**Background**
Makers, schools and small laboratories build turntables, driven wheels and light joints from 8 mm building bricks and M3 hardware. They need a brushless direct-drive servo motor unit with a hollow shaft and a built-in controller, ready to bolt on and command.

**Goals**
- At 16 V: 0.065 N m briefly, up to 500 rpm; 0.028 N m continuously; 1,800 rpm under light load.
- Carry 0.5 kg, taken as 5 N sideways or along the axis at the output face.
- Turn endlessly, and report the absolute angle within a turn in steps of 0.1° or less.
- The user can read and change the bus address without a computer, and see the unit's state from the side.
- The controller can be exchanged with hand tools, without soldering.

**Constraints**
- Length and width: 46 mm at most, without plugs. Height: 35 mm at most. Mass: 85 g at most.
- Back: brick pins or M3 bolts at the corners of a 32 mm square.
- Output: four M3 threads, 2.5 mm deep, on a 20 mm circle, round a 12.6 mm bore (+0.1/0) that centres attachments.
- Supply and RS485: four-pole 3.96 mm header, 6 to 16 V, 15 W at most. I2C and 5 V: four-pole 2.0 mm socket; less torque is acceptable on 5 V.
- Dry rooms up to 35 °C, with household dust. It needn't hold position unpowered.
- 5,000 a year, at a factory cost of about 18 dollars.
- The maker assembles small electronic modules. Its tools must open in one straight pull, without side actions, and plastic under 0.9 mm doesn't fill reliably. Final assembly must not involve threading loose wires.

# The design

**What has to fit in 35 mm**

Torque decides the motor, and width and height decide the layout. A board beside the motor would have to share the 46 mm: 20 mm of board would leave a motor of about 26 mm. I put the board behind the motor and let each have the full width. The housing takes 15.2 mm and the motor 14.8 mm, 30 mm in all.

The motor could have its rotor inside or outside. In a 46 mm circle, an inner rotor gives up about 7.5 mm a side to yoke, winding and wall, which leaves an air gap of some 31 mm diameter. An outer rotor loses about 3 mm a side and keeps 40 mm. Torque at equal length goes with the square, so the inner rotor gives 0.6 of it. I choose the outer rotor, and 41 mm is enough.

The stator is 35 mm across, with twelve teeth against fourteen magnets and 0.3 mm of air gap. Each tooth has 52 turns of 0.25 mm wire, four teeth a phase, in star. I expect 200 rpm/V, which is 0.058 N m per ampere rms. The peak then needs 0.065 / 0.058 = 1.1 A, and 0.032 N m needs 0.55 A. At about 1.5 ohm a phase, copper loss is 3 x 1.1² x 1.5 = 5.4 W at the peak and 1.4 W continuously. At 2,100 rpm the back-EMF is 2,100 / 200 = 10.5 V, so 16 V leaves room for current.

Eleven sheets of 0.35 mm electrical steel make a stack of 3.85 mm. They are stamped, since 55,000 identical sheets a year pay for a die. Epoxy powder, 0.2 mm thick, insulates the slots and ends before winding.

**A hollow shaft on two thin bearings**

The 12.6 mm bore needs a wall round it, so the bearings have a 15 mm bore: two shielded 15 x 21 x 4. Both sit in a tube of the motor base that also carries the stator, with their centres 5.1 mm apart. A sideways 5 N at the output face acts 11.7 mm above the lower centre, so the upper bearing carries 5 x 11.7 / 5.1 = 11.5 N and the lower 6.5 N. Using the 5 mm of height still free to double the span would bring the upper one down to about 8 N. Even with 25 N of preload, these loads are small beside the static rating of over 500 N for this bearing size, so I keep the unit flat.

The outer rings stop on a shoulder in the tube. A collar on the shaft presses on the upper inner ring, and a wave washer pushes the lower one up: 0.9 mm of compression at 28 N/mm gives 25 N. With the narrowest bearings it is 17 N, still more than a 5 N pull. The lower ring must slide, so the journal is 14.98 mm.

The load bolts to the rotor cap, and the magnets sit in a steel ring on the same cap. Torque never passes through the shaft. The cap's threads are blind, with 0.7 mm left under the drill, because the upper bearing lies directly below them. Outside the hub the web is thinned to 1.3 mm; the end turns stand 0.8 mm above the hub's underside and need that pocket.

Cap and motor base are aluminium 6061. They weigh about 9 g each; in steel the pair would gain some 34 g and break the mass limit. They are turned and then milled, and the base's bearing and stator seats are cut in one chucking so that they share an axis. The ring must carry flux, so it is mild steel, turned from tube. Shaft and magnet holder are turned aluminium.

**Reading the angle through the middle**

A sensor chip on the board reads a ring magnet on the axis, magnetised across. Fifteen bits give 360 / 32,768 = 0.011°. The magnet sits in a threaded holder that screws into the shaft's end. At 0.5 N m its flange clamps a steel shim against the shaft, and the shim is the wave washer's seat. The clamping force doesn't pass through the balls.

The magnet's hole costs field exactly where the chip is, and the steel bearings draw off more. With a 5 mm hole I estimate 36 mT against the 30 mT that the sensor needs. That margin is thin and has to be measured on the first sample.

**A housing that opens in one pull**

Milled shells might take ten minutes each; at 40 dollars an hour that is 13 dollars of the 18. Two simple moulds at an assumed 4,000 dollars each cost 1.60 a unit in the first year. So the shells are moulded in PC-ABS, with 1.4 mm walls.

Without side actions, every connector opening has to run out to an edge. I put the seam 3.4 mm above the back and make each side opening a notch from there. A milky polycarbonate lens fills one notch and shows two lamps at the side. It has no fastener: a flange behind the lower shell and a lip behind the upper shell's wall hold it.

A small display faces out of the back, under a window of clear polycarbonate film. Film and foam pad are die-cut. The button is a flap of the back wall itself, which saves a part. It bends in a leaf 0.9 mm thick, the thinnest that fills reliably. The pusher stands 0.15 mm from the switch, which clicks after another 0.15 mm.

Each corner has a post with a 4.85 mm hole for a brick pin, and an open slot above it for the pin's lip. An M3 bolt uses the same hole and goes on through the upper shell to a nut under the motor's overhang. At 0.15 N m it pulls with about 0.15 / (0.2 x 0.003) = 250 N, or 12 MPa under a 6 mm washer. The bolt spans the open slot, so I set that torque as the limit. How the shell's corner bends and creeps across the slot has yet to be calculated, and the limit may have to come down.

Two places are laid out so that the plastic fills. The upper shell's side walls end 14.1 mm from the middle, where the corner posts leave them 1.0 mm thick; at 14.5 mm it would be 0.8 mm. The four screws that close the lower shell stand 15.5 by 21.25 mm apart, which leaves 0.9 mm between their holes and the display's pocket; at 20.5 mm it would be 0.5 mm.

**No loose wires**

The winding ends on a three-pin header, trapped between motor and upper shell; its socket is on the board. The three wire ends are led through the motor base and soldered to the pins while the motor is still open, before final assembly. The peak phase current is 1.1 x 1.41 = 1.6 A, and the pins take 2 A. Eight ribs leave the board 0.1 mm a side and guide it before the pins enter. No wire crosses the rotating joint.

The stator goes onto the base, then the rotor into the bearings, then washer, shim and holder from below. Four M2.5 x 8 screws fix the upper shell to the motor from inside; their thin heads clear the board by 0.3 mm. They also centre the motor over the sensor, with (2.7 - 2.5) / 2 = 0.1 mm of play a side in their holes. A rim on the shell could do that, but between the bearing seat and the turning wave washer it would be only 0.7 mm thick. The board plugs in, and the lower shell closes with four M2 x 16 screws that run through shell and board into the motor. Removing those four frees the board without soldering. Bearings, magnets, connectors, display, switch and screws are bought.

**Check against the brief**

- Size: met. 41 x 41 mm over the motor, 30 mm high, against 46 and 35 mm.
- Mass: met on paper. I aim for 70 g and count about 75 g piece by piece, against 85 g.
- 0.065 N m to 500 rpm within 15 W: to be tested. Output is 0.065 x 52 = 3.4 W and copper 5.4 W, which leaves 6 W for iron and electronics.
- 0.028 N m continuously: to be tested. The winding is rated at 0.032 N m; 1.4 W over about 56 cm² at 10 W/m²K is a rise of 25 K, before the board's own heat.
- 1,800 rpm: 2,100 expected, to be tested.
- 5 N load: met at the bearings and at the preload. Tipping about the back face puts 5 x 30 / 32 = 4.7 N on a pair of mounts. The shells and the grip of brick pins are to be tested.
- Endless turning and 0.1°: resolution met at 0.011°; sensor field to be tested.
- Address and state at the unit: met by display, button and lamps, but a closed plate behind the unit hides display and button, so the address is set before mounting. Whether that is enough is a question for the buyer, still unanswered. The flap's feel and its strain, about 1% by estimate, are to be tested.
- Exchange of the controller: met; the new board's angle offset must then be calibrated.
- Mounting, output and connector interfaces: met in size, but for the output bore, which is to be gauged: it is turned to 12.65 mm, and the cap's press can take up to about 0.04 mm of the 0.05 mm above its minimum. How the corners bear the M3 bolts' pull is still to be calculated.
- Supply: 6 to 16 V and 5 V are both wired. Schools won't always fuse the host's supply or get its leads right, so the main board has its own 3 A fuse and a MOSFET that blocks reversed leads. The 5 V from the I2C socket would hold that MOSFET on, so a small transistor lets it conduct only while the header's own voltage is the right way round. At 6 V, 15 W is 15 / 6 = 2.5 A. The header's pins take 5 A. The fuse carries 2.5 A briefly, but by the usual derating only 0.75 x 3 = 2.25 A steadily, so the controller must hold longer loads below that, or the fuse must grow. At 2.5 A the MOSFET's 0.05 ohm costs 2.5² x 0.05 = 0.3 W. Reversed leads also put up to 16 V on the RS485 lines, so the transceiver is a type that stands 30 V there. The fuse is soldered, so a blown one means a new board. It can't guard the cable that leads to it. Nor can fuse or MOSFET stop reversed leads from shorting the supply through the I2C ground wire, if the I2C host shares the supply's ground. So the host's supply must still be fused. As schools won't always do that, the hazard stays open: the buyer has to be asked whether a lead with a fuse in each wire, at the supply's end, can come with the unit.
- Room and dust: bearing shields only; the rotor gap and corner slots are open. To be tested. In a room at 35 °C the motor reaches 35 + 25 = 60 °C before the board's heat, which has to be measured.
- Straight pull and no loose wires: met. 0.9 mm of plastic: met at the side walls' ends and the screw posts, but missed in low lips, with 0.7 mm round the recesses for the brick pins, 0.8 mm beside the way for the motor's socket and just under 0.9 mm round the nut seats; filling is to be tested. Before the moulds are cut, these lips must grow to at least 0.9 mm. The one beside the socket has room to grow inward. Pins and washers need their room, so the body has to grow by 0.2 mm a side, from 40 to 40.4 mm. How walls, lens and board guides follow has to be worked out, and the model doesn't have these changes yet.
- Cost: not costed. Parts, work and moulds, the lens's included, have to be priced before release. Simple moulds, a flap instead of a button, standard bearings and one board serve it.

I accept one more weak spot. There is no brake, so the output is free when unpowered.

design.py (build123d, millimetres) builds the pieces and their assembly, and ends with product, the parts list, where each made piece names the folder of its shop programs. Its other words: bodies: what moves as one, the first standing still; joins: how the copies of a body hold; joints: a tree, each at 0 in the pose drawn; flexible: thin and springy; followers: pushed along until they touch; cables: drawn only; order: each copy with the way it comes from, and how far; show: about six seconds of the product at work; in_place: wound, tied or threaded where it sits; limbs: a latch, tab or flap that bends as part of its piece; carries: the load of its use; yearly: how many are made in a year; spec: the ratings, loads, sizes and flows of such a product; turn: leaves its place by turning; drives: what moves each axis; tools: tool points with their payload. Part 1 of 2:

FILE: design.py
"""Roller485 Lite: a hollow-shaft brushless direct-drive servo on a square base that holds its controller."""
import math

from build123d import *


# ---- Stack of the whole unit, above the back face
HOUSING_H = 15.2
MOTOR_D = 41
MOTOR_H = 14.8
OUTPUT_Z = HOUSING_H + MOTOR_H
EDGE_CHAMFER = 1  # outer edges of cap and motor base
EDGE_BREAK = 0.2
LEAD_IN = 0.3
PRESS, LIGHT_PRESS = 0.04, 0.01  # on the diameter: shaft and ring at the cap, and the bearings; adhesive holds all three as well
BOND = 0.04  # play of the bonded seats, on the diameter

# ---- Bearings: 6702ZZ, 15 x 21 x 4
BEARING_BORE, BEARING_D, BEARING_W = 15, 21, 4
BEARING_INNER_LAND, BEARING_OUTER_LAND = 16.8, 19.4
SHIELD_SET_BACK = 0.2
LOWER_BEARING_Z, UPPER_BEARING_Z = 16.3, 21.4
# The upper bearing is fixed. The lower inner ring slides on the shaft, and a wave washer preloads the pair back to back:
# free height 1.9, 28 N/mm, so 25 N as fitted and 17 N with the narrowest bearings
WAVE_D, WAVE_BORE, WAVE_T, WAVE_H, WAVES = 18.6, 15.3, 0.25, 1, 3
WAVE_Z = LOWER_BEARING_Z - WAVE_H
SHIM_D, SHIM_BORE, SHIM_T = 17, 13.1, 0.5  # the washer's steel seat, centred on the holder's pilot and clamped against the shaft's end
SHIM_Z = WAVE_Z - SHIM_T

# ---- Motor base
BASE_H = 5
BASE_FLOOR = 2.5
BASE_POCKET_D = 38  # room for the end turns
TUBE_D = 23.8  # bearing tube below the stator
TUBE_H = UPPER_BEARING_Z + BEARING_W - HOUSING_H
BEARING_SEAT_D = BEARING_D - LIGHT_PRESS
TUBE_SHOULDER_BORE = 19.8  # between the outer rings
MOTOR_SCREW, MOTOR_SCREW_PCD, MOTOR_SCREW_L = 2.5, 34, 8  # 4 x M2.5
CASE_SCREW, CASE_SCREW_X, CASE_SCREW_Y, CASE_SCREW_L = 2, 15.5, 21.25, 16  # 4 x M2
THREAD_CHAMFER = 0.1
LEAD_X = -17
LEAD_SLOT_L, LEAD_SLOT_W = 6.2, 2.4
SLEEVE_WALL = 0.45

# ---- Stator, size 3504: 12 teeth of 52 turns, in star, 200 rpm/V
TEETH = 12
STATOR_D, STATOR_BORE = 35, 23.2
STATOR_FLAT = 0.3  # clocks the stack on the tube
STATOR_Z = 21
SHEET_T, SHEETS = 0.35, 11
STACK_H = SHEET_T * SHEETS
TOOTH_W, TOOTH_ROOT, TOOTH_SHOE = 3, 13.1, 16.5
SLOT_MOUTH, SLOT_CORNER = 2, 0.2
COAT_T, COAT_MASK_D = 0.2, 24.4  # epoxy on the stack's ends and slot walls; the seat and the pole faces are masked
COIL_BUILD, COIL_GAP, COIL_ROUND = 1.7, 0.05, 0.5
COIL_CLEAR = COAT_T + COIL_GAP  # from the iron to the wire
WIRE_D = 0.28
LINK_Z = 18.5  # the wires from coil to coil run under the stator

# ---- Rotor
RUNNING_GAP = 0.4
RING_D, RING_BORE, RING_H = 40.8, 38.2, 5.5
RING_Z = HOUSING_H + BASE_H + RUNNING_GAP
CAP_Z = RING_Z + RING_H
CAP_H = OUTPUT_Z - CAP_Z
CAP_WEB = 4  # at the hub
CAP_RECESS_D = 35.8
CAP_HUB_D, CAP_POCKET = 25, 2.7  # the web is thinned outside the threads
SPIGOT_H, SPIGOT_NOTCH = 2, 1  # its notches space the magnets
OUTPUT_SCREW, OUTPUT_DEPTH, OUTPUT_PCD = 3, 2.5, 20  # output face: 4 x M3, 2.5 deep, PCD 20
OUTPUT_DRILL, OUTPUT_DRILL_DEPTH = 2.5, 3.3  # blind and flat-bottomed, so that no screw reaches the bearing
POLES = 14  # north and south in turn
AIR_GAP = 0.3
MAGNET_W, MAGNET_H, MAGNET_PLAY = 6.5, 4.3, 0.2
MAGNET_Z = CAP_Z - SPIGOT_H + SPIGOT_NOTCH - MAGNET_H
SHAFT_BORE = 12.65  # 12.6 +0.1/0 with the cap pressed on
JOURNAL_D = BEARING_BORE - 0.02  # slides into the inner rings
SHAFT_Z = WAVE_Z
SHAFT_L = OUTPUT_Z - SHAFT_Z
COLLAR_D = 16.6
COLLAR_FROM, COLLAR_TO = UPPER_BEARING_Z + BEARING_W - SHAFT_Z, SHAFT_L - CAP_WEB
# The holder screws into the shaft, M13 x 0.5 at 0.5 N m with thread locker, until its flange clamps the shim
HOLDER_THREAD, HOLDER_PITCH, RELIEF_W = 13, 0.5, 1.1
SHAFT_PILOT_D, SHAFT_PILOT_L, SHAFT_THREAD_TO = 13.1, 1.7, 5.7
HOLDER_D, HOLDER_STAND_OUT, HOLDER_BORE = 16, 2.5, 6.8
HOLDER_Z = HOUSING_H - HOLDER_STAND_OUT
HOLDER_FLANGE_H = SHIM_Z - HOLDER_Z
HOLDER_H, HOLDER_PILOT_H, HOLDER_RELIEF_D = 8, 3.9, 12.2
ENCODER_D = 10
ENCODER_BORE = 5
ENCODER_H = 6
ENCODER_POCKET_D = ENCODER_D + 0.1

# ---- Housing
BODY, CORNER_R = 40, 4
WALL = 1.4
DRAFT, WALL_DRAFT, BACK_DRAFT = 1, 0.6, 1.5
FIT = 0.1  # between mouldings, a side
SEAM_Z, POST_Z, SLOT_Z, SHOULDER_Z = 3.4, 6.8, 8, 12
TONGUE_Z = SEAM_Z + FIT  # the case screws clamp posts and board before the seam shuts
EDGE_R = 0.5
INSIDE_R, ROOT_R = 0.6, 0.4  # inside corners, and the roots of walls and bosses
NECK_D = 39.7  # round neck under the motor
TONGUE_W = 28.2  # the posts' relief leaves its ends 1 thick
CORNER_PITCH = 32  # brick-pin holes: LEGO Technic, 4 x 8 mm
PIN_HOLE, PIN_RECESS_D, PIN_RECESS_H = 4.85, 6.4, 0.8  # the hole has this size at its far end, where a pin's lip catches
POST_D = 7.8
POST_INNER_D = 6.9
CORNER_BLOCK_R = 3.6
# M3 from the back, 0.15 N m at most; under the motor's overhang an ISO 7092 washer and a nut slide in from the side onto a flat seat
MOUNT_HOLE, MOUNT_SEAT_D, MOUNT_SEAT_DEPTH = 3.2, 6.1, 0.5
MOUNT_SEAT_Z = SHOULDER_Z - MOUNT_SEAT_DEPTH
KEY_HOLE = 2.6  # a T6 key reaches the motor screws
MOTOR_HEAD_D, MOTOR_HEAD_H = 4.5, 0.7  # wafer heads: they seat well below the mounting nuts' seats, and clear the board
MOTOR_SCREW_HOLE, MOTOR_BOSS_D, MOTOR_HEAD_ROOM = 2.7, 5.4, 4.7  # the holes centre the motor over the sensor
CASE_HOLE, CASE_HEAD_ROOM = 2.2, 4.2
SCREW_TIP_Z = HOUSING_H + BASE_FLOOR  # all eight screws fill their threads, and end there
MOTOR_SEAT_Z, CASE_SEAT_Z = SCREW_TIP_Z - MOTOR_SCREW_L, SCREW_TIP_Z - CASE_SCREW_L
BOARD_POST_D, CASE_BOSS_D = 4.6, 6.1
HOLDER_WAY_D = 19.4
RIB_T = 1
GUIDE_PITCH, GUIDE_LEAD = 21.8, 1  # two ribs on each wall centre the board before the motor's pins enter
BUS_RIB_PITCH, CRADLE_WALL = 10, 1.2  # ribs above the RS485 header, and walls round its foot
STOP_PITCH, STOP_L, STOP_W, STOP_Z = 12.6, 1.8, 1.2, 5.8  # four stops and the posts form the display's pocket
GLASS_LEAD_X, GLASS_LEAD_Y = 1.2, 0.2  # the pocket's lead-in, a side, at the board
LABEL_DEPTH = 0.2
BACK_LABEL_W, BACK_LABEL_L = 10, 8
SIDE_LABEL_W, SIDE_LABEL_Z = 16, 9.5
VIEW_X, VIEW_Y = 10.6, 14.4
WINDOW_X, WINDOW_Y, WINDOW_T, WINDOW_RECESS, WINDOW_R = 12.5, 16.3, 0.5, 0.6, 0.6
WINDOW_GAP = 0.15  # a side
FRAME_Z, FRAME_WALL = 3.1, 1.3  # shroud round the display
FLAP_W, FLAP_TIP, FLAP_ROOT, FLAP_SLOT, FLAP_R = 7.9, 11.1, 18.1, 1, 1.5
FLAP_T = 1.05
LEAF_T, LEAF_FROM = 0.9, 16.1  # the flap's spring, the thinnest wall that fills: 3 N and 1% of strain at the click
FLAP_HINGE = FLAP_ROOT - FLAP_SLOT / 2
PUSHER_Y, PUSHER_D, PUSHER_GAP = 11.9, 1.4, 0.15  # the gap lets the tallest switch spring back
LENS_W, LENS_Z, LENS_R = 20, 6, 1
LENS_LOBE_X, LENS_WAIST_X, LENS_WAIST_W = -16, -17.1, 9.6
LENS_FLANGE, LENS_FLANGE_T, LIGHT_PIPE_W = 1, 1, 2
LENS_T, LENS_LIP_W, LENS_LIP_T, LENS_LIP_H = 1.8, 12, 1.1, 1.1

# ---- Board and what is soldered to it
BOARD_W, BOARD_T, BOARD_Z = 36.6, 1.2, 7.5
BOARD_CORNER, BOARD_R = 12.1, 0.6
LAMP_X, LAMP_Y = -16.6, 7.6
PHASE_PITCH, PHASE_PIN, PHASE_HOLE, PHASE_TAIL = 2, 0.5, 0.8, 2.8
PHASE_BAR_L, PHASE_BAR_W, PHASE_BAR_H, PHASE_PIN_OUT = 10, 2, 2, 4  # five places long, with the outer two empty
PHASE_SOCKET_L, PHASE_SOCKET_H, PHASE_MOUTH, PHASE_WAY_GAP = 6, 4.3, 0.75, 0.3
PHASE_LEDGE_Z = HOUSING_H - PHASE_BAR_H - FIT  # the bar's ends are trapped between these ledges and the motor base
# I2C socket: HY2.0-4P (Grove), right angle
I2C_W, I2C_H, I2C_L, I2C_WALL = 10, 5.1, 7.8, 0.55
I2C_FACE_Y, I2C_PITCH, I2C_PIN, I2C_PIN_Z, I2C_LEG_Y, I2C_HOLE = -19.9, 2, 0.5, 5.4, -11.3, 0.9
I2C_GROOVE_W, I2C_GROOVE_H, I2C_SET_BACK = 6.2, 1.15, 1
# Power and RS485 header: HT3.96-4P, right angle
BUS_W, BUS_FROM_X, BUS_TO_X, BUS_FROM_Z, BUS_TO_Z, BUS_WALL = 16, 11, 19.3, 2, 10.3, 0.5
BUS_PITCH, BUS_PIN, BUS_PIN_Z, BUS_LEG_X, BUS_HOLE = 3.96, 1, 6.8, 9.2, 1.3
BUS_MOUTH_Z, BUS_SCALLOP_D, BUS_BOSS_D = 4.7, 6, 2.4
BUS_KEEL_Z, BUS_KEEL_W, BUS_KEEL_STEP_X, BUS_GROOVE_PITCH, BUS_GROOVE_W, BUS_GROOVE_X = 0.3, 12, 16.2, 8, 1.8, 15
BUS_KEEL_FROM_X, BUS_LATCH_X = 11.8, 17.4
BUS_CUT_X, BUS_LEDGE_SPAN = 10, 13.4  # recess in the back, and the opening between the ledges that carry the header
BUS_LEDGE_Z = BUS_FROM_Z - FIT / 2
# Debug socket: 1.25 mm PicoBlade, 5 poles, right angle
DEBUG_W, DEBUG_H, DEBUG_L, DEBUG_WALL = 8, 3.2, 5.3, 0.5
DEBUG_FACE_Y, DEBUG_PITCH, DEBUG_PIN, DEBUG_LEG_Y, DEBUG_HOLE = 19.5, 1.25, 0.3, 14.8, 0.55
LEG_TOP_Z = BOARD_Z + BOARD_T + 0.8
PORT_GAP = 0.15
# Supply's fuse, size 1206, and the MOSFET that blocks reversed leads, SOT-23, on the board's top; sizes over the terminals
FUSE_L, FUSE_W, FUSE_H, FUSE_X = 3.2, 1.6, 0.6, 6.5
GUARD_L, GUARD_W, GUARD_H, GUARD_X = 2.9, 2.4, 1.1, 2
SUPPLY_Y = -15
# Push switch, 3 x 2.5 x 1.6
SWITCH_Y, SWITCH_L, SWITCH_W, SWITCH_BODY_H, SWITCH_H = 11.7, 3, 2.5, 1.2, 1.6
SWITCH_BUTTON_D, SWITCH_PLAY, SWITCH_TRAVEL, SWITCH_SPAN = 1.5, 0.04, 0.15, 4
PUSHER_H = BOARD_Z - SWITCH_H - PUSHER_GAP - FLAP_T
# 0.66 inch OLED, its tail, its socket and its pad
GLASS_FROM_X, GLASS_TO_X, GLASS_W, GLASS_T, GLASS_Z = -10.2, 6.7, 16.4, 1.3, 3.2
TAIL_W, TAIL_T, TAIL_BEND_X, TAIL_GRIP = 10.5, 0.2, -12.4, 2
FLAT_WAYS, FLAT_PITCH, FLAT_MOUTH_X, FLAT_L, FLAT_W, FLAT_H = 20, 0.5, -11.2, 3.2, 12, 1
PAD_X, PAD_Y, PAD_R = 8, 10, 1
PAD_T = BOARD_Z - GLASS_Z - GLASS_T

HALF = BODY / 2
UP = (Align.CENTER, Align.CENTER, Align.MIN)
CORNERS = [(x * CORNER_PITCH / 2, y * CORNER_PITCH / 2) for x in (-1, 1) for y in (-1, 1)]
CASE_SCREWS = [(x * CASE_SCREW_X / 2, y * CASE_SCREW_Y / 2) for x in (-1, 1) for y in (-1, 1)]
MOTOR_SCREWS = [(MOTOR_SCREW_PCD / 2 * math.cos(math.radians(a)), MOTOR_SCREW_PCD / 2 * math.sin(math.radians(a))) for a in range(45, 360, 90)]
TOOTH_ANGLES = [(k + 0.5) * 360 / TEETH for k in range(TEETH)]
POLE_ANGLES = [k * 360 / POLES for k in range(POLES)]


def row(count, pitch):
    return [(k - (count - 1) / 2) * pitch for k in range(count)]


def level(z, down=False):
    """A sketch plane at height z; a drafted extrusion narrows away from it."""
    return Plane((0, 0, z), x_dir=(1, 0, 0), z_dir=(0, 0, -1 if down else 1))


def lean(height, angle=DRAFT):
    return height * math.tan(math.radians(angle))


def chamfered(profile):
    """The corners (r, z) of a half section that is given as (diameter, z) or (diameter, z, chamfer)."""
    corners, points = [Vector(p[0] / 2, p[1]) for p in profile], []
    for k, (corner, given) in enumerate(zip(corners, profile)):
        beside = (corners[k - 1], corners[(k + 1) % len(corners)])
        points += [corner + (other - corner).normalized() * given[2] for other in beside] if len(given) > 2 else [corner]
    return [(p.X, p.Y) for p in points]


def half_section(profile):
    with BuildSketch(Plane.XZ) as section:
        with BuildLine():
            Polyline(*chamfered(profile), close=True)
        make_face()
    return section.sketch


# ======== Motor, fixed side

def make_motor_base():
    """Origin: middle of the fixed face."""
    seat_d, seat_z = STATOR_BORE - BOND, STATOR_Z - HOUSING_H
    lower_stop, upper_stop = LOWER_BEARING_Z + BEARING_W - HOUSING_H, UPPER_BEARING_Z - HOUSING_H
    with BuildPart() as base:
        revolve(half_section([
            (BEARING_SEAT_D, 0, LEAD_IN), (MOTOR_D, 0, EDGE_CHAMFER), (MOTOR_D, BASE_H, EDGE_BREAK), (BASE_POCKET_D, BASE_H),
            (BASE_POCKET_D, BASE_FLOOR), (TUBE_D, BASE_FLOOR), (TUBE_D, seat_z), (seat_d, seat_z), (seat_d, TUBE_H, LEAD_IN),
            (BEARING_SEAT_D, TUBE_H, LEAD_IN), (BEARING_SEAT_D, upper_stop), (TUBE_SHOULDER_BORE, upper_stop),
            (TUBE_SHOULDER_BORE, lower_stop), (BEARING_SEAT_D, lower_stop)]), Axis.Z)
        with BuildSketch(level(seat_z)):  # flat for the stator
            with Locations((STATOR_BORE / 2 - STATOR_FLAT - BOND, 0)):
                Rectangle(1, TUBE_D / 2, align=(Align.MIN, Align.CENTER))
        extrude(amount=TUBE_H, mode=Mode.SUBTRACT)
        with BuildSketch():  # slot for the motor's pins
            with Locations((LEAD_X, 0)):
                SlotOverall(LEAD_SLOT_L, LEAD_SLOT_W, rotation=90)
        extrude(amount=BASE_FLOOR, mode=Mode.SUBTRACT)
        for places, d in ((MOTOR_SCREWS, MOTOR_SCREW), (CASE_SCREWS, CASE_SCREW)):
            with Locations(*places):
                Cylinder(d / 2, BASE_FLOOR, align=UP, mode=Mode.SUBTRACT)
                Cone(d / 2 + THREAD_CHAMFER, d / 2, THREAD_CHAMFER, align=UP, mode=Mode.SUBTRACT)
    return base.part


def stator_slot(coat=0.0):
    """Corners of the winding slot that lies on +x, from its mouth round to its mouth; a coat narrows it all round."""
    half_pitch = 180 / TEETH
    flank, root, shoe, mouth = TOOTH_W / 2 + coat, TOOTH_ROOT + coat, TOOTH_SHOE - coat, SLOT_MOUTH / 2 - coat
    on_tooth = lambda along, across: Vector(along, -across).rotate(Axis.Z, half_pitch)
    shoe_tip = (shoe * math.sin(math.radians(half_pitch)) - mouth) / math.cos(math.radians(half_pitch))
    side = [Vector(STATOR_D / 2 + 1, mouth), on_tooth(shoe, shoe_tip), on_tooth(shoe, flank), on_tooth(root, flank)]
    bottom = root / math.cos(math.radians(half_pitch))
    return [*((p.X, p.Y) for p in side), (bottom, 0), *((p.X, -p.Y) for p in reversed(side))]


def lamination_plan():
    with BuildSketch() as slot:
        Polygon(*stator_slot(), align=None)
        fillet(slot.vertices().filter_by_position(Axis.X, 0, STATOR_D / 2), SLOT_CORNER)
    with BuildSketch() as bore:
        Circle(STATOR_BORE / 2)
        split(bisect_by=Plane.YZ.offset(STATOR_BORE / 2 - STATOR_FLAT), keep=Keep.BOTTOM)
    with BuildSketch() as plan:
        Circle(STATOR_D / 2)
        add(bore.sketch, mode=Mode.SUBTRACT)
        with PolarLocations(0, TEETH):
            add(slot.sketch, mode=Mode.SUBTRACT)
    return plan.sketch


def make_stator_lamination():
    with BuildPart() as sheet:
        extrude(lamination_plan(), amount=SHEET_T)
    return sheet.part


def make_stator_coat():
    """Epoxy powder, fused onto the bonded stack before it is wound. Origin: middle of the stack's underside."""
    flank_l = TOOTH_SHOE - TOOTH_ROOT - 2 * COAT_T
    with BuildPart() as coat:
        with BuildSketch(level(-COAT_T)):
            Circle(STATOR_D / 2 - COAT_T)
            Circle(COAT_MASK_D / 2, mode=Mode.SUBTRACT)
            with PolarLocations(0, TEETH):
                Polygon(*stator_slot(COAT_T), align=None, mode=Mode.SUBTRACT)
        extrude(amount=STACK_H + 2 * COAT_T)
        fillet(coat.edges().filter_by(GeomType.LINE).filter_by(lambda e: abs(e.length - flank_l) < 0.01), COAT_T)  # where the wire bends
        extrude(lamination_plan(), amount=STACK_H, mode=Mode.SUBTRACT)
    return coat.part


def make_stator_coil():
    """Wound on the tooth that lies on +x; origin on the motor's axis, in the middle of the stack."""
    w, h = TOOTH_W + 2 * COIL_CLEAR, STACK_H + 2 * COIL_CLEAR
    with BuildPart() as coil:
        with BuildSketch(Plane.YZ.offset(TOOTH_ROOT + COIL_CLEAR)):
            RectangleRounded(w + 2 * COIL_BUILD, h + 2 * COIL_BUILD, COIL_BUILD + COIL_CLEAR)
        extrude(amount=TOOTH_SHOE - TOOTH_ROOT - 2 * COIL_CLEAR)
        fillet(coil.faces().filter_by(Axis.X).edges(), COIL_ROUND)
        with BuildSketch(Plane.YZ):
            RectangleRounded(w, h, COIL_CLEAR)
        extrude(amount=STATOR_D, mode=Mode.SUBTRACT)
    return coil.part


def make_lead_sleeve():
    with BuildPart() as sleeve:
        with BuildSketch():
            SlotOverall(LEAD_SLOT_L - BOND, LEAD_SLOT_W - BOND, rotation=90)
            SlotOverall(LEAD_SLOT_L - 2 * SLEEVE_WALL, LEAD_SLOT_W - 2 * SLEEVE_WALL, rotation=90, mode=Mode.SUBTRACT)
        extrude(amount=BASE_FLOOR)
    return sleeve.part


def make_motor_pin():
    """Origin: on the motor's fixed face. The winding's end is wrapped round its tail and soldered."""
    with BuildPart() as pin:
        with BuildSketch(level(PHASE_TAIL, down=True)):
            Rectangle(PHASE_PIN, PHASE_PIN)
        extrude(amount=PHASE_TAIL + PHASE_BAR_H + PHASE_PIN_OUT)
        chamfer(pin.edges().group_by(Axis.Z)[0], PHASE_PIN / 4)
    return pin.part


def make_motor_header():
    """The bar of the pin header. Origin: on the motor's fixed face."""
    with BuildPart() as bar:
        with BuildSketch(level(0, down=True)):
            Rectangle(PHASE_BAR_W, PHASE_BAR_L)
            with GridLocations(0, PHASE_PITCH, 1, 3):
                Rectangle(PHASE_PIN, PHASE_PIN, mode=Mode.SUBTRACT)
        extrude(amount=PHASE_BAR_H)
    return bar.part


def make_bearing_outer_ring():
    """One solid with its balls and both shields"""
    lip, top = BEARING_INNER_LAND + 0.1, BEARING_W - SHIELD_SET_BACK
    with BuildPart() as ring:
        revolve(half_section([
            (BEARING_OUTER_LAND, 0), (BEARING_D, 0, EDGE_BREAK), (BEARING_D, BEARING_W, EDGE_BREAK), (BEARING_OUTER_LAND, BEARING_W),
            (BEARING_OUTER_LAND, top), (lip, top), (lip, SHIELD_SET_BACK), (BEARING_OUTER_LAND, SHIELD_SET_BACK)]), Axis.Z)
    return ring.part


def make_bearing_inner_ring():
    with BuildPart() as ring:
        revolve(half_section([(BEARING_BORE, 0, EDGE_BREAK), (BEARING_INNER_LAND, 0), (BEARING_INNER_LAND, BEARING_W), (BEARING_BORE, BEARING_W, EDGE_BREAK)]), Axis.Z)
    return ring.part


# ======== Motor, turning side

def make_rotor_cap():
    """Origin: on the axis, at the shoulder that meets the rotor ring."""
    spigot_d, web_z = RING_BORE + PRESS, CAP_H - CAP_WEB
    with BuildPart() as cap:
        revolve(half_section([
            (BEARING_BORE, web_z, LEAD_IN), (CAP_RECESS_D, web_z), (CAP_RECESS_D, -SPIGOT_H), (spigot_d, -SPIGOT_H, LEAD_IN), (spigot_d, 0),
            (MOTOR_D, 0, EDGE_BREAK), (MOTOR_D, CAP_H, EDGE_CHAMFER), (BEARING_BORE, CAP_H, THREAD_CHAMFER)]), Axis.Z)
        with BuildSketch(level(web_z)):
            Circle(CAP_RECESS_D / 2)
            Circle(CAP_HUB_D / 2, mode=Mode.SUBTRACT)
        extrude(amount=CAP_POCKET, mode=Mode.SUBTRACT)
        with BuildSketch(level(-SPIGOT_H)):  # a notch for each magnet
            with PolarLocations(RING_BORE / 2 - 1, POLES):
                Rectangle(4, MAGNET_W + MAGNET_PLAY)
        extrude(amount=SPIGOT_NOTCH, mode=Mode.SUBTRACT)
        with Locations((0, 0, CAP_H)):
            with PolarLocations(OUTPUT_PCD / 2, 4):
                Hole(OUTPUT_DRILL / 2, OUTPUT_DRILL_DEPTH)
                CounterSinkHole(OUTPUT_SCREW / 2, OUTPUT_SCREW / 2 + THREAD_CHAMFER, OUTPUT_DEPTH, 90)
    return cap.part


def make_rotor_ring():
    with BuildPart() as ring:
        revolve(half_section([(RING_BORE, 0, EDGE_BREAK), (RING_D, 0, EDGE_BREAK), (RING_D, RING_H, EDGE_BREAK), (RING_BORE, RING_H, LEAD_IN)]), Axis.Z)
    return ring.part


def make_rotor_magnet():
    """An arc segment on +x; origin on the motor's axis."""
    with BuildPart() as magnet:
        with BuildSketch():
            Circle((RING_BORE - BOND) / 2)
            Circle(STATOR_D / 2 + AIR_GAP, mode=Mode.SUBTRACT)
            Rectangle(RING_D, MAGNET_W, align=(Align.MIN, Align.CENTER), mode=Mode.INTERSECT)
        extrude(amount=MAGNET_H)
    return magnet.part


def make_rotor_shaft():
    """Origin: middle of the lower end."""
    seat_d, relief_to = BEARING_BORE + PRESS, SHAFT_THREAD_TO + RELIEF_W
    with BuildPart() as shaft:
        revolve(half_section([
            (SHAFT_PILOT_D, 0, EDGE_BREAK), (JOURNAL_D, 0, EDGE_BREAK), (JOURNAL_D, COLLAR_FROM), (COLLAR_D, COLLAR_FROM), (COLLAR_D, COLLAR_TO),
            (seat_d, COLLAR_TO), (seat_d, SHAFT_L, EDGE_BREAK), (SHAFT_BORE, SHAFT_L, LEAD_IN), (SHAFT_BORE, relief_to),
            (SHAFT_PILOT_D, relief_to), (SHAFT_PILOT_D, SHAFT_THREAD_TO), (HOLDER_THREAD, SHAFT_THREAD_TO),
            (HOLDER_THREAD, SHAFT_PILOT_L), (SHAFT_PILOT_D, SHAFT_PILOT_L)]), Axis.Z)
    return shaft.part


def make_magnet_holder():
    """Also retains the shaft in its bearings; a collet turns it by the flange. Origin: middle of the lower face."""
    pilot_d, thread_from = SHAFT_PILOT_D - BOND, HOLDER_PILOT_H + RELIEF_W
    with BuildPart() as holder:
        revolve(half_section([
            (ENCODER_POCKET_D, 0, EDGE_BREAK), (HOLDER_D, 0, LEAD_IN), (HOLDER_D, HOLDER_FLANGE_H), (pilot_d, HOLDER_FLANGE_H),
            (pilot_d, HOLDER_PILOT_H), (HOLDER_RELIEF_D, HOLDER_PILOT_H), (HOLDER_RELIEF_D, thread_from), (HOLDER_THREAD, thread_from),
            (HOLDER_THREAD, HOLDER_H, LEAD_IN), (HOLDER_BORE, HOLDER_H, EDGE_BREAK), (HOLDER_BORE, ENCODER_H), (ENCODER_POCKET_D, ENCODER_H)]), Axis.Z)
    return holder.part


def make_encoder_magnet():
    with BuildPart() as magnet:
        Cylinder(ENCODER_D / 2, ENCODER_H, align=UP)
        Hole(ENCODER_BORE / 2)
        chamfer(magnet.edges().filter_by(GeomType.CIRCLE), EDGE_BREAK)
    return magnet.part


def make_shim():
    with BuildPart() as shim:
        Cylinder(SHIM_D / 2, SHIM_T, align=UP)
        Hole(SHIM_BORE / 2)
    return shim.part


def make_wave_washer():
    """At its working height. Origin: under its lower crests."""
    rise, turns = (WAVE_H - WAVE_T) / 2, [math.radians(a) for a in range(0, 360, 10)]
    wavy = lambda d: Edge.make_spline([(d / 2 * math.cos(a), d / 2 * math.sin(a), rise + rise * math.cos(WAVES * a)) for a in turns], periodic=True)
    with BuildPart() as washer:
        extrude(Face.make_surface_from_curves(wavy(WAVE_BORE), wavy(WAVE_D)), amount=WAVE_T, dir=(0, 0, 1))
    return washer.part


# ======== Housing; its pieces have their origin in the middle of the back face

def corner_blocks():
    """Plan of the four corners that stay solid round the mounting holes."""
    with BuildSketch() as plan:
        with PolarLocations(0, 4):
            with Locations((CORNER_PITCH / 2 - CORNER_BLOCK_R,) * 2):
                RectangleRounded(HALF, HALF, CORNER_BLOCK_R, align=(Align.MIN, Align.MIN))
    return plan.sketch


def room_plan():
    """Plan of the hollow at the seam, between the walls and the corner blocks."""
    with BuildSketch() as plan:
        Rectangle(BODY - 2 * WALL, BODY - 2 * WALL)
        add(corner_blocks(), mode=Mode.SUBTRACT)
        fillet(plan.vertices().filter_by(lambda v: max(abs(v.X), abs(v.Y)) > HALF - WALL - FIT), INSIDE_R)
    return plan.sketch


def corner_gaps(grow=0.0):
    """The room between the upper shell's tongues, in which the lower shell's posts stand."""
    with BuildPart() as gaps:
        with BuildSketch(level(SEAM_Z)):
            with PolarLocations(0, 4):
                with Locations((TONGUE_W / 2 - grow,) * 2):
                    Rectangle(HALF / 2, HALF / 2, align=(Align.MIN, Align.MIN))
        extrude(amount=SLOT_Z - SEAM_Z, taper=DRAFT)
    return gaps.part


def wall_notch(angle, width, from_z, to_z, inner=HALF - WALL - 1, radius=0.0):
    """A drafted notch through the wall that faces that way. It is open at from_z, and `width` wide at to_z."""
    height, depth = abs(to_z - from_z), HALF - inner + 2
    with BuildPart() as notch:
        with BuildSketch(level(from_z, to_z < from_z)):
            with Locations((inner - lean(height), 0)):
                Rectangle(depth, width + 2 * lean(height), align=(Align.MIN, Align.CENTER))
        extrude(amount=height, taper=DRAFT)
        if radius:
            fillet(notch.edges().filter_by(Axis.X).group_by(Axis.Z)[-1], radius)
    return notch.part.rotate(Axis.Z, angle)


def upper_notches():
    """All that is cut out of the upper shell's side walls."""
    top = BOARD_Z + FIT
    label_floor = HALF - lean(SIDE_LABEL_Z - SEAM_Z, WALL_DRAFT) - LABEL_DEPTH / 2
    return [
        corner_gaps(),
        wall_notch(-90, I2C_W + 2 * PORT_GAP, SEAM_Z, top),
        wall_notch(0, BUS_W + 2 * PORT_GAP, SEAM_Z, BUS_TO_Z + PORT_GAP),
        wall_notch(90, DEBUG_W + 2 * PORT_GAP, SEAM_Z, top),
        wall_notch(90, SIDE_LABEL_W, SEAM_Z, SIDE_LABEL_Z, inner=label_floor),
        wall_notch(180, LENS_W, SEAM_Z, LENS_Z, radius=LENS_R)]


def upper_skin():
    """The upper shell's outside, still solid."""
    r, top_r, foot_z = NECK_D / 2, NECK_D / 2 - lean(HOUSING_H - SHOULDER_Z), SHOULDER_Z - 2 * EDGE_R
    with BuildPart() as neck:
        with BuildSketch(Plane.XZ) as section:
            Polygon((0, foot_z), (r + lean(2 * EDGE_R), foot_z), (top_r, HOUSING_H), (0, HOUSING_H), align=None)
            fillet(section.vertices().group_by(Axis.Y)[-1].sort_by(Axis.X)[-1], EDGE_R)
        revolve(axis=Axis.Z)
    with BuildPart() as skin:
        with BuildSketch(level(TONGUE_Z)):
            RectangleRounded(BODY, BODY, CORNER_R)
        extrude(amount=SHOULDER_Z - TONGUE_Z, taper=WALL_DRAFT)
        fillet(skin.edges().group_by(Axis.Z)[-1], EDGE_R)
        add(neck.part)
        with BuildSketch(level(HOUSING_H, down=True)):  # seats of the mounting nuts, which scallop the neck
            with Locations(*CORNERS):
                Circle(MOUNT_SEAT_D / 2 + lean(HOUSING_H - MOUNT_SEAT_Z, WALL_DRAFT))
        extrude(amount=HOUSING_H - MOUNT_SEAT_Z, taper=WALL_DRAFT, mode=Mode.SUBTRACT)
        for grow, depth, taper in ((FIT + lean(PHASE_BAR_H), HOUSING_H - PHASE_LEDGE_Z, DRAFT), (FIT + LEAD_IN, LEAD_IN, 45)):
            with BuildSketch(level(HOUSING_H, down=True)):  # pocket of the motor's header, and its lead-in
                with Locations((LEAD_X, 0)):
                    Rectangle(PHASE_BAR_W + 2 * grow, PHASE_BAR_L + 2 * grow)
            extrude(amount=depth, taper=taper, mode=Mode.SUBTRACT)
    return skin.part


def board_guides():
    """The two ribs on the wall at +x, each with a ramp at its open end."""
    face, ramp_z, top_z = BOARD_W / 2 + FIT, TONGUE_Z + GUIDE_LEAD, SHOULDER_Z - WALL
    with BuildPart() as guides:
        with BuildSketch(*[Plane.XZ.offset(y) for y in row(2, GUIDE_PITCH)]):
            Polygon((HALF - WALL + FIT, TONGUE_Z), (HALF - WALL + FIT, top_z), (face - lean(top_z - BOARD_Z, WALL_DRAFT), top_z),
                    (face + lean(BOARD_Z - ramp_z, WALL_DRAFT), ramp_z), align=None)
        extrude(amount=RIB_T / 2, both=True)
    return guides.part


def upper_room():
    """The hollow inside the upper shell, round its corner blocks, bosses, posts and ribs."""
    ledge_z, ceiling_z, post_z = SHOULDER_Z - WALL, HOUSING_H - WALL, BOARD_Z + BOARD_T
    with BuildPart() as room:
        with BuildSketch(level(SEAM_Z)):
            Rectangle(BODY - 2 * WALL, BODY - 2 * WALL)
        extrude(amount=ledge_z - SEAM_Z, taper=WALL_DRAFT)
        fillet(room.edges().group_by(Axis.Z)[-1], ROOT_R)
        with BuildSketch(level(ledge_z - WALL)):
            Circle(NECK_D / 2 - WALL)
        extrude(amount=ceiling_z - ledge_z + WALL, taper=DRAFT)
        fillet(room.edges().group_by(Axis.Z)[-1], ROOT_R)
        with BuildSketch(level(ceiling_z, down=True)):
            add(corner_blocks())
        extrude(amount=ceiling_z - SLOT_Z, taper=DRAFT, mode=Mode.SUBTRACT)
        with BuildSketch(level(ceiling_z, down=True)):  # bosses of the motor screws
            with PolarLocations((MOTOR_SCREW_PCD + MOTOR_BOSS_D) / 2, 4, start_angle=45):
                SlotCenterToCenter(MOTOR_BOSS_D, MOTOR_BOSS_D)
        extrude(amount=ceiling_z - MOTOR_SEAT_Z, taper=DRAFT, mode=Mode.SUBTRACT)
        with BuildSketch(level(ceiling_z, down=True)):  # posts that clamp the board
            with Locations(*CASE_SCREWS):
                Circle(BOARD_POST_D / 2 + lean(ceiling_z - post_z))
        extrude(amount=ceiling_z - post_z, taper=DRAFT, mode=Mode.SUBTRACT)
        with PolarLocations(0, 4):
            add(board_guides(), mode=Mode.SUBTRACT)
        with BuildSketch(level(ceiling_z, down=True)):  # ribs that hold the RS485 header down on its ledges
            with Locations(*[(BUS_FROM_X, y) for y in row(2, BUS_RIB_PITCH)]):
                Rectangle(HALF - BUS_FROM_X, RIB_T, align=(Align.MIN, Align.CENTER))
        extrude(amount=ceiling_z - BUS_TO_Z - PORT_GAP, taper=WALL_DRAFT, mode=Mode.SUBTRACT)
        with BuildSketch(level(ceiling_z, down=True)):  # boss round the motor's header
            with Locations((LEAD_X, 0)):
                Rectangle(PHASE_BAR_W + 2 * (FIT + RIB_T), PHASE_BAR_L + 2 * (FIT + RIB_T))
        extrude(amount=ceiling_z - PHASE_LEDGE_Z + RIB_T, taper=DRAFT, mode=Mode.SUBTRACT)
        with BuildSketch(level(ledge_z - WALL)):  # way for the motor's socket
            with Locations((LEAD_X, 0)):
                Rectangle(PHASE_BAR_W + 2 * PHASE_WAY_GAP, PHASE_SOCKET_L + 2 * PHASE_WAY_GAP)
        extrude(amount=PHASE_LEDGE_Z - ledge_z + WALL, taper=WALL_DRAFT)
        with BuildSketch(level(SEAM_Z)):  # room for the motor screws' heads
            with Locations(*MOTOR_SCREWS):
                Circle(MOTOR_HEAD_ROOM / 2 + lean(MOTOR_SEAT_Z - SEAM_Z))
        extrude(amount=MOTOR_SEAT_Z - SEAM_Z, taper=DRAFT)
        with BuildSketch(level(SEAM_Z)):  # the tongues are relieved for the posts, and centre on them
            with Locations(*CORNERS):
                Circle(POST_INNER_D / 2 + FIT)
        extrude(amount=SLOT_Z - SEAM_Z, taper=DRAFT)
    return room.part


def make_upper_shell():
    with BuildPart() as shell:
        add(upper_skin())
        add(upper_room(), mode=Mode.SUBTRACT)
        for notch in upper_notches():
            add(notch, mode=Mode.SUBTRACT)
        for places, d, top in ((CORNERS, MOUNT_HOLE, MOUNT_SEAT_Z), (MOTOR_SCREWS, MOTOR_SCREW_HOLE, HOUSING_H), (CASE_SCREWS, CASE_HOLE, HOUSING_H)):
            with Locations(*places):
                Cone(d / 2 + lean(top, WALL_DRAFT), d / 2, top, align=UP, mode=Mode.SUBTRACT)
        with BuildSketch(level(HOUSING_H - WALL)):  # way for the magnet holder and the shim
            Circle(HOLDER_WAY_D / 2 + lean(WALL))
        extrude(amount=WALL, taper=DRAFT, mode=Mode.SUBTRACT)
    return shell.part


def lens_plan(shrink=0.0):
    """Outline of the lamp lens in the back face; it runs out past the wall."""
    slope = LENS_LOBE_X - LENS_WAIST_X
    side = [(-HALF - 2, LENS_W / 2 - shrink), (LENS_LOBE_X - shrink, LENS_W / 2 - shrink),
            (LENS_LOBE_X - shrink, LENS_WAIST_W / 2 + slope + shrink / 2), (LENS_WAIST_X - shrink, LENS_WAIST_W / 2 + shrink / 2)]
    with BuildSketch() as plan:
        Polygon(*((x, -y) for x, y in side), *reversed(side), align=None)
        fillet(plan.vertices().filter_by_position(Axis.X, -HALF, 0), LENS_R - shrink)
    return plan.sketch


def lower_notches():
    """All that is cut out of the lower shell's rim."""
    from_x, width, length = BUS_FROM_X - FIT, BUS_W + 2 * PORT_GAP, HALF - BUS_FROM_X + 2
    with BuildPart() as lens_way:
        with BuildSketch(level(SEAM_Z, down=True)):
            add(lens_plan(-lean(SEAM_Z)))
        extrude(amount=SEAM_Z, taper=DRAFT)
    with BuildPart() as keel_way:  # between the ledges under the header's shoulders
        with BuildSketch(level(BUS_LEDGE_Z, down=True)):
            with Locations((from_x, 0)):
                Rectangle(length, BUS_LEDGE_SPAN, align=(Align.MIN, Align.CENTER))
            with Locations((BUS_KEEL_STEP_X - PORT_GAP, 0)):
                Rectangle(HALF - BUS_KEEL_STEP_X + 2, width, align=(Align.MIN, Align.CENTER))
        extrude(amount=BUS_LEDGE_Z - BUS_KEEL_Z, taper=DRAFT)
    return [lens_way.part, keel_way.part, wall_notch(0, width, SEAM_Z, BUS_LEDGE_Z, inner=from_x),
            wall_notch(-90, I2C_W + 2 * PORT_GAP, SEAM_Z, BOARD_Z - I2C_H - FIT)]


def lower_skin():
    """The lower shell's outside up to the seam, still solid, with all that is sunk into the back face."""
    with BuildPart() as skin:
        with BuildSketch(level(SEAM_Z, down=True)):
            RectangleRounded(BODY, BODY, CORNER_R)
        extrude(amount=SEAM_Z, taper=BACK_DRAFT)
        fillet(skin.edges().group_by(Axis.Z)[0], EDGE_R)
        for places, d, depth in ((CORNERS, PIN_RECESS_D, PIN_RECESS_H), (CASE_SCREWS, CASE_HEAD_ROOM, CASE_SEAT_Z)):
            with Locations(*places):
                Cone(d / 2 + lean(depth, WALL_DRAFT), d / 2, depth, align=UP, mode=Mode.SUBTRACT)
        with BuildSketch():
            RectangleRounded(WINDOW_X, WINDOW_Y, WINDOW_R)
        extrude(amount=WINDOW_RECESS, taper=DRAFT, mode=Mode.SUBTRACT)
        with BuildSketch():  # label recess under the I2C socket
            with Locations((0, -HALF)):
                Rectangle(BACK_LABEL_W, 2 * BACK_LABEL_L)
        extrude(amount=LABEL_DEPTH, taper=DRAFT, mode=Mode.SUBTRACT)
        with BuildSketch():  # recess round the RS485 header's keel
            with Locations((BUS_CUT_X, 0)):
                Rectangle(HALF, BUS_W + 2 * PORT_GAP, align=(Align.MIN, Align.CENTER))
        extrude(amount=BUS_KEEL_Z, taper=DRAFT, mode=Mode.SUBTRACT)
    return skin.part


def corner_posts():
    """Posts of the brick-pin holes: full size where they show, slimmer behind the tongues."""
    def posts(d):
        with BuildPart() as four:
            with BuildSketch(level(SEAM_Z)):
                with Locations(*CORNERS):
                    Circle(d / 2)
            extrude(amount=POST_Z - SEAM_Z, taper=DRAFT)
            fillet(four.edges().group_by(Axis.Z)[-1], EDGE_BREAK)
        return four.part

    with BuildPart() as all_posts:
        add(posts(POST_D))
        add(corner_gaps(-FIT), mode=Mode.INTERSECT)
        add(posts(POST_INNER_D))
    return all_posts.part


def pin_holes():
    """The four brick-pin holes, drafted toward the back face."""
    with BuildPart() as holes:
        with Locations(*CORNERS):
            Cone(PIN_HOLE / 2 + lean(POST_Z, WALL_DRAFT), PIN_HOLE / 2, POST_Z, align=UP)
    return holes.part


def lower_room():
    """The hollow inside the lower shell, round its corner blocks, bosses and the display's shroud."""
    with BuildPart() as room:
        with BuildSketch(level(SEAM_Z, down=True)):
            add(room_plan())
        extrude(amount=SEAM_Z - WALL, taper=BACK_DRAFT)
        with BuildSketch(level(WALL)) as shroud:
            Rectangle(VIEW_X + 2 * FRAME_WALL, VIEW_Y + 2 * FRAME_WALL)
            with Locations(*CASE_SCREWS):
                Circle(CASE_BOSS_D / 2)
            fillet(shroud.vertices().filter_by(lambda v: abs(v.X) < CASE_SCREW_X / 2 and abs(v.Y) < CASE_SCREW_Y / 2), INSIDE_R)
        extrude(amount=FRAME_Z - WALL, taper=DRAFT, mode=Mode.SUBTRACT)
        fillet(room.edges().group_by(Axis.Z)[0], ROOT_R)
        with BuildSketch(level(WALL)):  # cradle of the RS485 header
            with Locations((BUS_FROM_X - FIT - CRADLE_WALL, 0)):
                Rectangle(HALF, BUS_W + 2 * (PORT_GAP + CRADLE_WALL), align=(Align.MIN, Align.CENTER))
        extrude(amount=FRAME_Z - WALL, taper=DRAFT, mode=Mode.SUBTRACT)
        with BuildSketch(level(SEAM_Z, down=True)):  # the corner is square where the lens's flange lies
            with Locations((-HALF + WALL, 0)):
                Rectangle(WALL, LENS_W + 2 * (LENS_FLANGE + PORT_GAP), align=(Align.MIN, Align.CENTER))
        extrude(amount=SEAM_Z - WALL, taper=BACK_DRAFT)
    return room.part


def flap_plan(grow):
    """The button flap, grown by so much; it ends at the hinge line, just short of its root."""
    with BuildSketch() as plan:
        with Locations((0, FLAP_TIP - grow)):
            RectangleRounded(FLAP_W + 2 * grow, HALF, FLAP_R + grow, align=(Align.CENTER, Align.MIN))
        with Locations((0, FLAP_HINGE)):
            Rectangle(BODY, BODY, align=(Align.CENTER, Align.MIN), mode=Mode.SUBTRACT)
    return plan.sketch


def glass_way():
    """The display's pocket, and above it the funnel that leads the glass in."""
    length, width = GLASS_TO_X - GLASS_FROM_X + 2 * PORT_GAP, GLASS_W + 2 * PORT_GAP
    draft = lean(GLASS_Z + GLASS_T - FRAME_Z)
    with BuildPart() as way:
        for z, more_x, more_y in ((FRAME_Z, 0, 0), (GLASS_Z + GLASS_T, draft, draft), (BOARD_Z, GLASS_LEAD_X, GLASS_LEAD_Y)):
            with BuildSketch(level(z)):
                with Locations(((GLASS_FROM_X + GLASS_TO_X) / 2, 0)):
                    Rectangle(length + 2 * more_x, width + 2 * more_y)
        loft(ruled=True)
    return way.part


def make_lower_shell():
    with BuildPart() as board_posts:
        with BuildSketch(level(FRAME_Z)):
            with Locations(*CASE_SCREWS):
                Circle(BOARD_POST_D / 2 + lean(BOARD_Z - FRAME_Z))
        extrude(amount=BOARD_Z - FRAME_Z, taper=DRAFT)
        with BuildSketch(level(WALL)):  # stops at both ends of the glass
            for x, end in ((GLASS_FROM_X, Align.MAX), (GLASS_TO_X - ROOT_R, Align.MIN)):
                with Locations(*[(x, y) for y in row(2, STOP_PITCH)]):
                    Rectangle(STOP_L + ROOT_R * (end == Align.MIN), STOP_W, align=(end, Align.CENTER))
        extrude(amount=STOP_Z - WALL, taper=WALL_DRAFT)
        add(glass_way(), mode=Mode.SUBTRACT)
    with BuildPart() as shell:
        add(lower_skin())
        add(lower_room(), mode=Mode.SUBTRACT)
        for notch in lower_notches():
            add(notch, mode=Mode.SUBTRACT)
        add(corner_posts())
        add(board_posts.part)
        with BuildSketch(level(SEAM_Z)):  # sill of the debug opening
            with Locations((0, HALF - WALL / 2)):
                Rectangle(DEBUG_W, WALL)
        extrude(amount=BOARD_Z - DEBUG_H - FIT - SEAM_Z, taper=DRAFT)
        with BuildSketch(level(FRAME_Z, down=True)):  # opening for the display
            RectangleRounded(VIEW_X, VIEW_Y, WINDOW_R)
        extrude(amount=FRAME_Z, taper=DRAFT, mode=Mode.SUBTRACT)
        with BuildSketch():  # U-shaped cut round the button flap
            add(flap_plan(FLAP_SLOT))
            add(flap_plan(0), mode=Mode.SUBTRACT)
            with Locations(*[(x, FLAP_HINGE) for x in row(2, FLAP_W + FLAP_SLOT)]):
                Circle(FLAP_SLOT / 2)
        extrude(amount=WALL + ROOT_R, mode=Mode.SUBTRACT)
        with BuildSketch(level(FLAP_T)):  # the flap is thinned
            add(flap_plan(FLAP_SLOT / 2))
        extrude(amount=WALL - FLAP_T, mode=Mode.SUBTRACT)
        with BuildSketch(level(LEAF_T)):  # and again, to a leaf, where it bends
            with Locations((0, LEAF_FROM)):
                Rectangle(FLAP_W + FLAP_SLOT, FLAP_ROOT - LEAF_FROM, align=(Align.CENTER, Align.MIN))
        extrude(amount=WALL - LEAF_T, mode=Mode.SUBTRACT)
        with BuildSketch(level(FLAP_T)):  # its pusher ends just under the switch
            with Locations((0, PUSHER_Y)):
                Circle(PUSHER_D / 2)
        extrude(amount=PUSHER_H, taper=DRAFT)
        add(pin_holes(), mode=Mode.SUBTRACT)
        for places, d, bottom, top in ((MOTOR_SCREWS, KEY_HOLE, 0, WALL + ROOT_R), (CASE_SCREWS, CASE_HOLE, CASE_SEAT_Z, BOARD_Z)):
            with Locations(*[(x, y, bottom) for x, y in places]):
                Cone(d / 2, d / 2 + lean(top - bottom, WALL_DRAFT), top - bottom, align=UP, mode=Mode.SUBTRACT)
    return shell.part


def make_lamp_lens():
    """It fills its notch in both shells. Its flange lies behind the lower shell's rim and its lip behind the upper shell's wall; two pipes rise to the lamps."""
    face_x, inner_x, height = -HALF + FIT / 2, -HALF + WALL + lean(SEAM_Z - WALL, BACK_DRAFT) + FIT / 2, LENS_Z - FIT - WALL
    with BuildPart() as lip:
        with BuildSketch(level(WALL)):
            with Locations((inner_x, 0)):
                Rectangle(LENS_LIP_T, LENS_LIP_W, align=(Align.MIN, Align.CENTER))
        extrude(amount=height + LENS_LIP_H, taper=WALL_DRAFT)
        chamfer(lip.edges().group_by(Axis.Z)[-1].sort_by(Axis.X)[0], LEAD_IN)
    with BuildPart() as wall:
        with BuildSketch(level(WALL)):
            with Locations((face_x, 0)):
                Rectangle(LENS_T, LENS_W - 2 * FIT, align=(Align.MIN, Align.CENTER))
        extrude(amount=height, taper=WALL_DRAFT)
        fillet(wall.edges().filter_by(Axis.X).group_by(Axis.Z)[-1], LENS_R - FIT)
    with BuildPart() as lens:
        with BuildSketch(level(WALL, down=True)):
            add(lens_plan(FIT))
            with Locations((face_x, 0)):
                Rectangle(BODY, BODY, align=(Align.MAX, Align.CENTER), mode=Mode.SUBTRACT)
        extrude(amount=WALL, taper=BACK_DRAFT)
        fillet(lens.edges().group_by(Axis.Z)[0].sort_by(Axis.X)[0], EDGE_R)
        add(wall.part)
        add(lip.part)
        with BuildSketch(level(WALL)):
            with Locations((inner_x, 0)):
                RectangleRounded(LENS_LOBE_X + LENS_FLANGE - inner_x, LENS_W + 2 * LENS_FLANGE, EDGE_R, align=(Align.MIN, Align.CENTER))
        extrude(amount=LENS_FLANGE_T, taper=DRAFT)
        with BuildSketch(level(WALL)):
            with Locations(*[(inner_x - FIT, y) for y in (-LAMP_Y, LAMP_Y)]):
                Rectangle(LAMP_X + LIGHT_PIPE_W / 2 - inner_x + FIT, LIGHT_PIPE_W, align=(Align.MIN, Align.CENTER))
        extrude(amount=height, taper=DRAFT)
    return lens.part


def make_display_window():
    with BuildPart() as window:
        with BuildSketch():
            RectangleRounded(WINDOW_X - 2 * WINDOW_GAP, WINDOW_Y - 2 * WINDOW_GAP, WINDOW_R)
        extrude(amount=WINDOW_T)
    return window.part


def make_display_pad():
    with BuildPart() as pad:
        with BuildSketch():
            RectangleRounded(PAD_X, PAD_Y, PAD_R)
        extrude(amount=PAD_T)
    return pad.part

# ======== Board; the bought parts on it have their origin in the middle of the back face, but for pins, switch and motor socket

I2C_LEGS = [(x, I2C_LEG_Y) for x in row(4, I2C_PITCH)]
BUS_LEGS = [(BUS_LEG_X, y) for y in row(4, BUS_PITCH)]
DEBUG_LEGS = [(x, DEBUG_LEG_Y) for x in row(5, DEBUG_PITCH)]
PHASE_HOLES = [(LEAD_X, -y) for y in row(3, PHASE_PITCH)]


def board_outline():
    with BuildSketch() as outline:
        Rectangle(BOARD_W, BOARD_W)
        with PolarLocations(0, 4):  # corners, cut back for the shells' blocks
            with Locations((BOARD_CORNER, BOARD_CORNER)):
                Rectangle(HALF, HALF, align=(Align.MIN, Align.MIN), mode=Mode.SUBTRACT)
        with Locations(*MOTOR_SCREWS):  # a key passes to the motor screws
            Circle(KEY_HOLE / 2, mode=Mode.SUBTRACT)
        with Locations((BUS_FROM_X - 2 * PORT_GAP, 0)):  # the header lies in a notch
            Rectangle(HALF, BUS_W + 2 * PORT_GAP, align=(Align.MIN, Align.CENTER), mode=Mode.SUBTRACT)
        fillet(outline.vertices(), BOARD_R)
    return outline.sketch


def make_main_board():
    with BuildPart() as board:
        extrude(board_outline(), amount=BOARD_T)
        for places, d in ((CASE_SCREWS, CASE_HOLE), (I2C_LEGS, I2C_HOLE), (BUS_LEGS, BUS_HOLE), (DEBUG_LEGS, DEBUG_HOLE), (PHASE_HOLES, PHASE_HOLE)):
            with Locations(*places):
                Hole(d / 2)
    return board.part


def bent_pin(tip, leg, z, size):
    """A square contact in the YZ plane that runs from its tip along y, and turns up through the board."""
    with BuildPart() as pin:
        with Locations((0, (tip + leg) / 2, z)):
            Box(size, abs(tip - leg), size)
        chamfer(pin.faces().sort_by(Axis.Y)[0 if tip < leg else -1].edges(), size / 4)
        with Locations((0, leg, z - size / 2)):
            Box(size, size, LEG_TOP_Z - z + size / 2, align=UP)
    return pin.part


def make_i2c_pin():
    return bent_pin(I2C_FACE_Y + 1.5, I2C_LEG_Y, I2C_PIN_Z, I2C_PIN)


def make_i2c_socket():
    face, bottom = Plane.XZ.offset(-I2C_FACE_Y), BOARD_Z - I2C_H
    with BuildPart() as socket:
        with BuildSketch(face) as front:
            with Locations((0, bottom)):
                RectangleRounded(I2C_W, I2C_H, EDGE_BREAK, align=(Align.CENTER, Align.MIN))
                Rectangle(I2C_GROOVE_W, 2 * I2C_GROOVE_H, mode=Mode.SUBTRACT)  # groove for the plug's latch
        extrude(amount=-I2C_L)
        with BuildSketch(face):  # mouth, with the two key ways of the plug
            with Locations((0, bottom + I2C_H / 2)):
                Rectangle(I2C_W - 2 * I2C_WALL, I2C_H - 2 * I2C_WALL)
            with Locations((0, bottom)):
                Rectangle(I2C_GROOVE_W + 2 * I2C_WALL, 2 * (I2C_GROOVE_H + I2C_WALL), mode=Mode.SUBTRACT)
        extrude(amount=-(I2C_L - 1.5), mode=Mode.SUBTRACT)
        with BuildSketch(face):  # the latch wall is set back
            with Locations((0, bottom)):
                Rectangle(I2C_GROOVE_W, I2C_H)
        extrude(amount=-I2C_SET_BACK, mode=Mode.SUBTRACT)
        with BuildSketch(face):  # relief in the upper lip
            with Locations((0, BOARD_Z)):
                Rectangle(I2C_GROOVE_W + I2C_WALL, I2C_H / 2)
        extrude(amount=-LEAD_IN, mode=Mode.SUBTRACT)
        with Locations(*[(x, 0) for x, _ in I2C_LEGS]):
            add(make_i2c_pin(), mode=Mode.SUBTRACT)
    return socket.part


def make_motor_socket():
    """Origin: on the board's top."""
    with BuildPart() as socket:
        Box(PHASE_BAR_W, PHASE_SOCKET_L, PHASE_SOCKET_H, align=UP)
        for size, depth, taper in ((PHASE_MOUTH, PHASE_PIN_OUT, 0), (PHASE_MOUTH + 2 * EDGE_BREAK, EDGE_BREAK, 45)):  # mouths and their funnels
            with BuildSketch(level(PHASE_SOCKET_H, down=True)):
                with GridLocations(0, PHASE_PITCH, 1, 3):
                    Rectangle(size, size)
            extrude(amount=depth, taper=taper, mode=Mode.SUBTRACT)
    return socket.part


def make_motor_contact():
    """The solder tail of one of the socket's contacts. Origin: on the board's top."""
    with BuildPart() as contact:
        with BuildSketch(level(0, down=True)):
            Rectangle(PHASE_PIN / 2, PHASE_PIN)
        extrude(amount=PHASE_TAIL)
    return contact.part


def make_bus_pin():
    with BuildPart() as pin:
        with BuildLine(Plane.XZ):
            FilletPolyline((BUS_TO_X - 1.5, BUS_PIN_Z), (BUS_LEG_X, BUS_PIN_Z), (BUS_LEG_X, LEG_TOP_Z), radius=0.6 * BUS_PIN)
        with BuildSketch(Plane.YZ.offset(BUS_TO_X - 1.5)):
            with Locations((0, BUS_PIN_Z)):
                Circle(BUS_PIN / 2)
        sweep()
        chamfer(pin.faces().sort_by(Axis.X)[-1].edges(), BUS_PIN / 4)
    return pin.part


def make_bus_header():
    face, depth = Plane.YZ.offset(BUS_TO_X), BUS_TO_X - BUS_FROM_X - 1.2
    pins = [(y, BUS_PIN_Z) for _, y in BUS_LEGS]
    with BuildPart() as header:
        with BuildSketch(face):
            with Locations((0, BUS_FROM_Z)):
                RectangleRounded(BUS_W, BUS_TO_Z - BUS_FROM_Z, EDGE_BREAK, align=(Align.CENTER, Align.MIN))
        extrude(amount=BUS_FROM_X - BUS_TO_X)
        with BuildSketch(face):  # scalloped mouth, which keys the plug
            with Locations(*pins):
                Circle(BUS_SCALLOP_D / 2)
            with Locations((0, BUS_MOUTH_Z)):
                Rectangle(BUS_W, BUS_PIN_Z - BUS_MOUTH_Z + 1, align=(Align.CENTER, Align.MIN))
                Rectangle(BUS_W - 2 * BUS_WALL, BUS_W, align=(Align.CENTER, Align.MIN), mode=Mode.INTERSECT)
            with Locations((0, BUS_MOUTH_Z - 2 * BUS_WALL)):  # slot for its latch
                Rectangle(BUS_W - 2 * BUS_WALL, 1.5 * BUS_WALL, align=(Align.CENTER, Align.MAX))
        extrude(amount=-depth, mode=Mode.SUBTRACT)
        with BuildSketch(face.offset(-depth)):
            with Locations(*pins):
                Circle(BUS_BOSS_D / 2)
        extrude(amount=BUS_WALL)
        with BuildSketch(level(BUS_KEEL_Z)):  # keel that fills the opening in the back
            with Locations((BUS_TO_X, 0)):
                Rectangle(BUS_TO_X - BUS_KEEL_FROM_X, BUS_KEEL_W, align=(Align.MAX, Align.CENTER))
                Rectangle(BUS_TO_X - BUS_KEEL_STEP_X, BUS_W - 2 * EDGE_BREAK, align=(Align.MAX, Align.CENTER))
            with Locations(*[(BUS_GROOVE_X, y) for y in row(2, BUS_GROOVE_PITCH)]):
                Rectangle(HALF, BUS_GROOVE_W, align=(Align.MIN, Align.CENTER), mode=Mode.SUBTRACT)
        extrude(amount=BUS_FROM_Z - BUS_KEEL_Z)
        with BuildSketch(level(BUS_FROM_Z)):  # windows in which the plug's latch catches
            with Locations(*[(BUS_GROOVE_X, y) for y in row(2, BUS_GROOVE_PITCH)]):
                Rectangle(BUS_LATCH_X - BUS_GROOVE_X, BUS_GROOVE_W, align=(Align.MIN, Align.CENTER))
        extrude(amount=BUS_MOUTH_Z - 2 * BUS_WALL - BUS_FROM_Z, mode=Mode.SUBTRACT)
        with BuildSketch(face):
            with Locations(*pins):
                Circle(BUS_PIN / 2)
        extrude(amount=-HALF, mode=Mode.SUBTRACT)
    return header.part


def make_debug_pin():
    return bent_pin(DEBUG_FACE_Y - 1, DEBUG_LEG_Y, BOARD_Z - DEBUG_H / 2, DEBUG_PIN)


def make_debug_socket():
    face, middle = Plane.XZ.offset(-DEBUG_FACE_Y), BOARD_Z - DEBUG_H / 2
    with BuildPart() as socket:
        with BuildSketch(face):
            with Locations((0, middle)):
                Rectangle(DEBUG_W, DEBUG_H)
        extrude(amount=DEBUG_L)
        with BuildSketch(face):
            with Locations((0, middle)):
                Rectangle(DEBUG_W - 2 * DEBUG_WALL, DEBUG_H - 2 * DEBUG_WALL)
        extrude(amount=DEBUG_L - 1.5, mode=Mode.SUBTRACT)
        with Locations(*[(x, 0) for x, _ in DEBUG_LEGS]):
            add(make_debug_pin(), mode=Mode.SUBTRACT)
    return socket.part
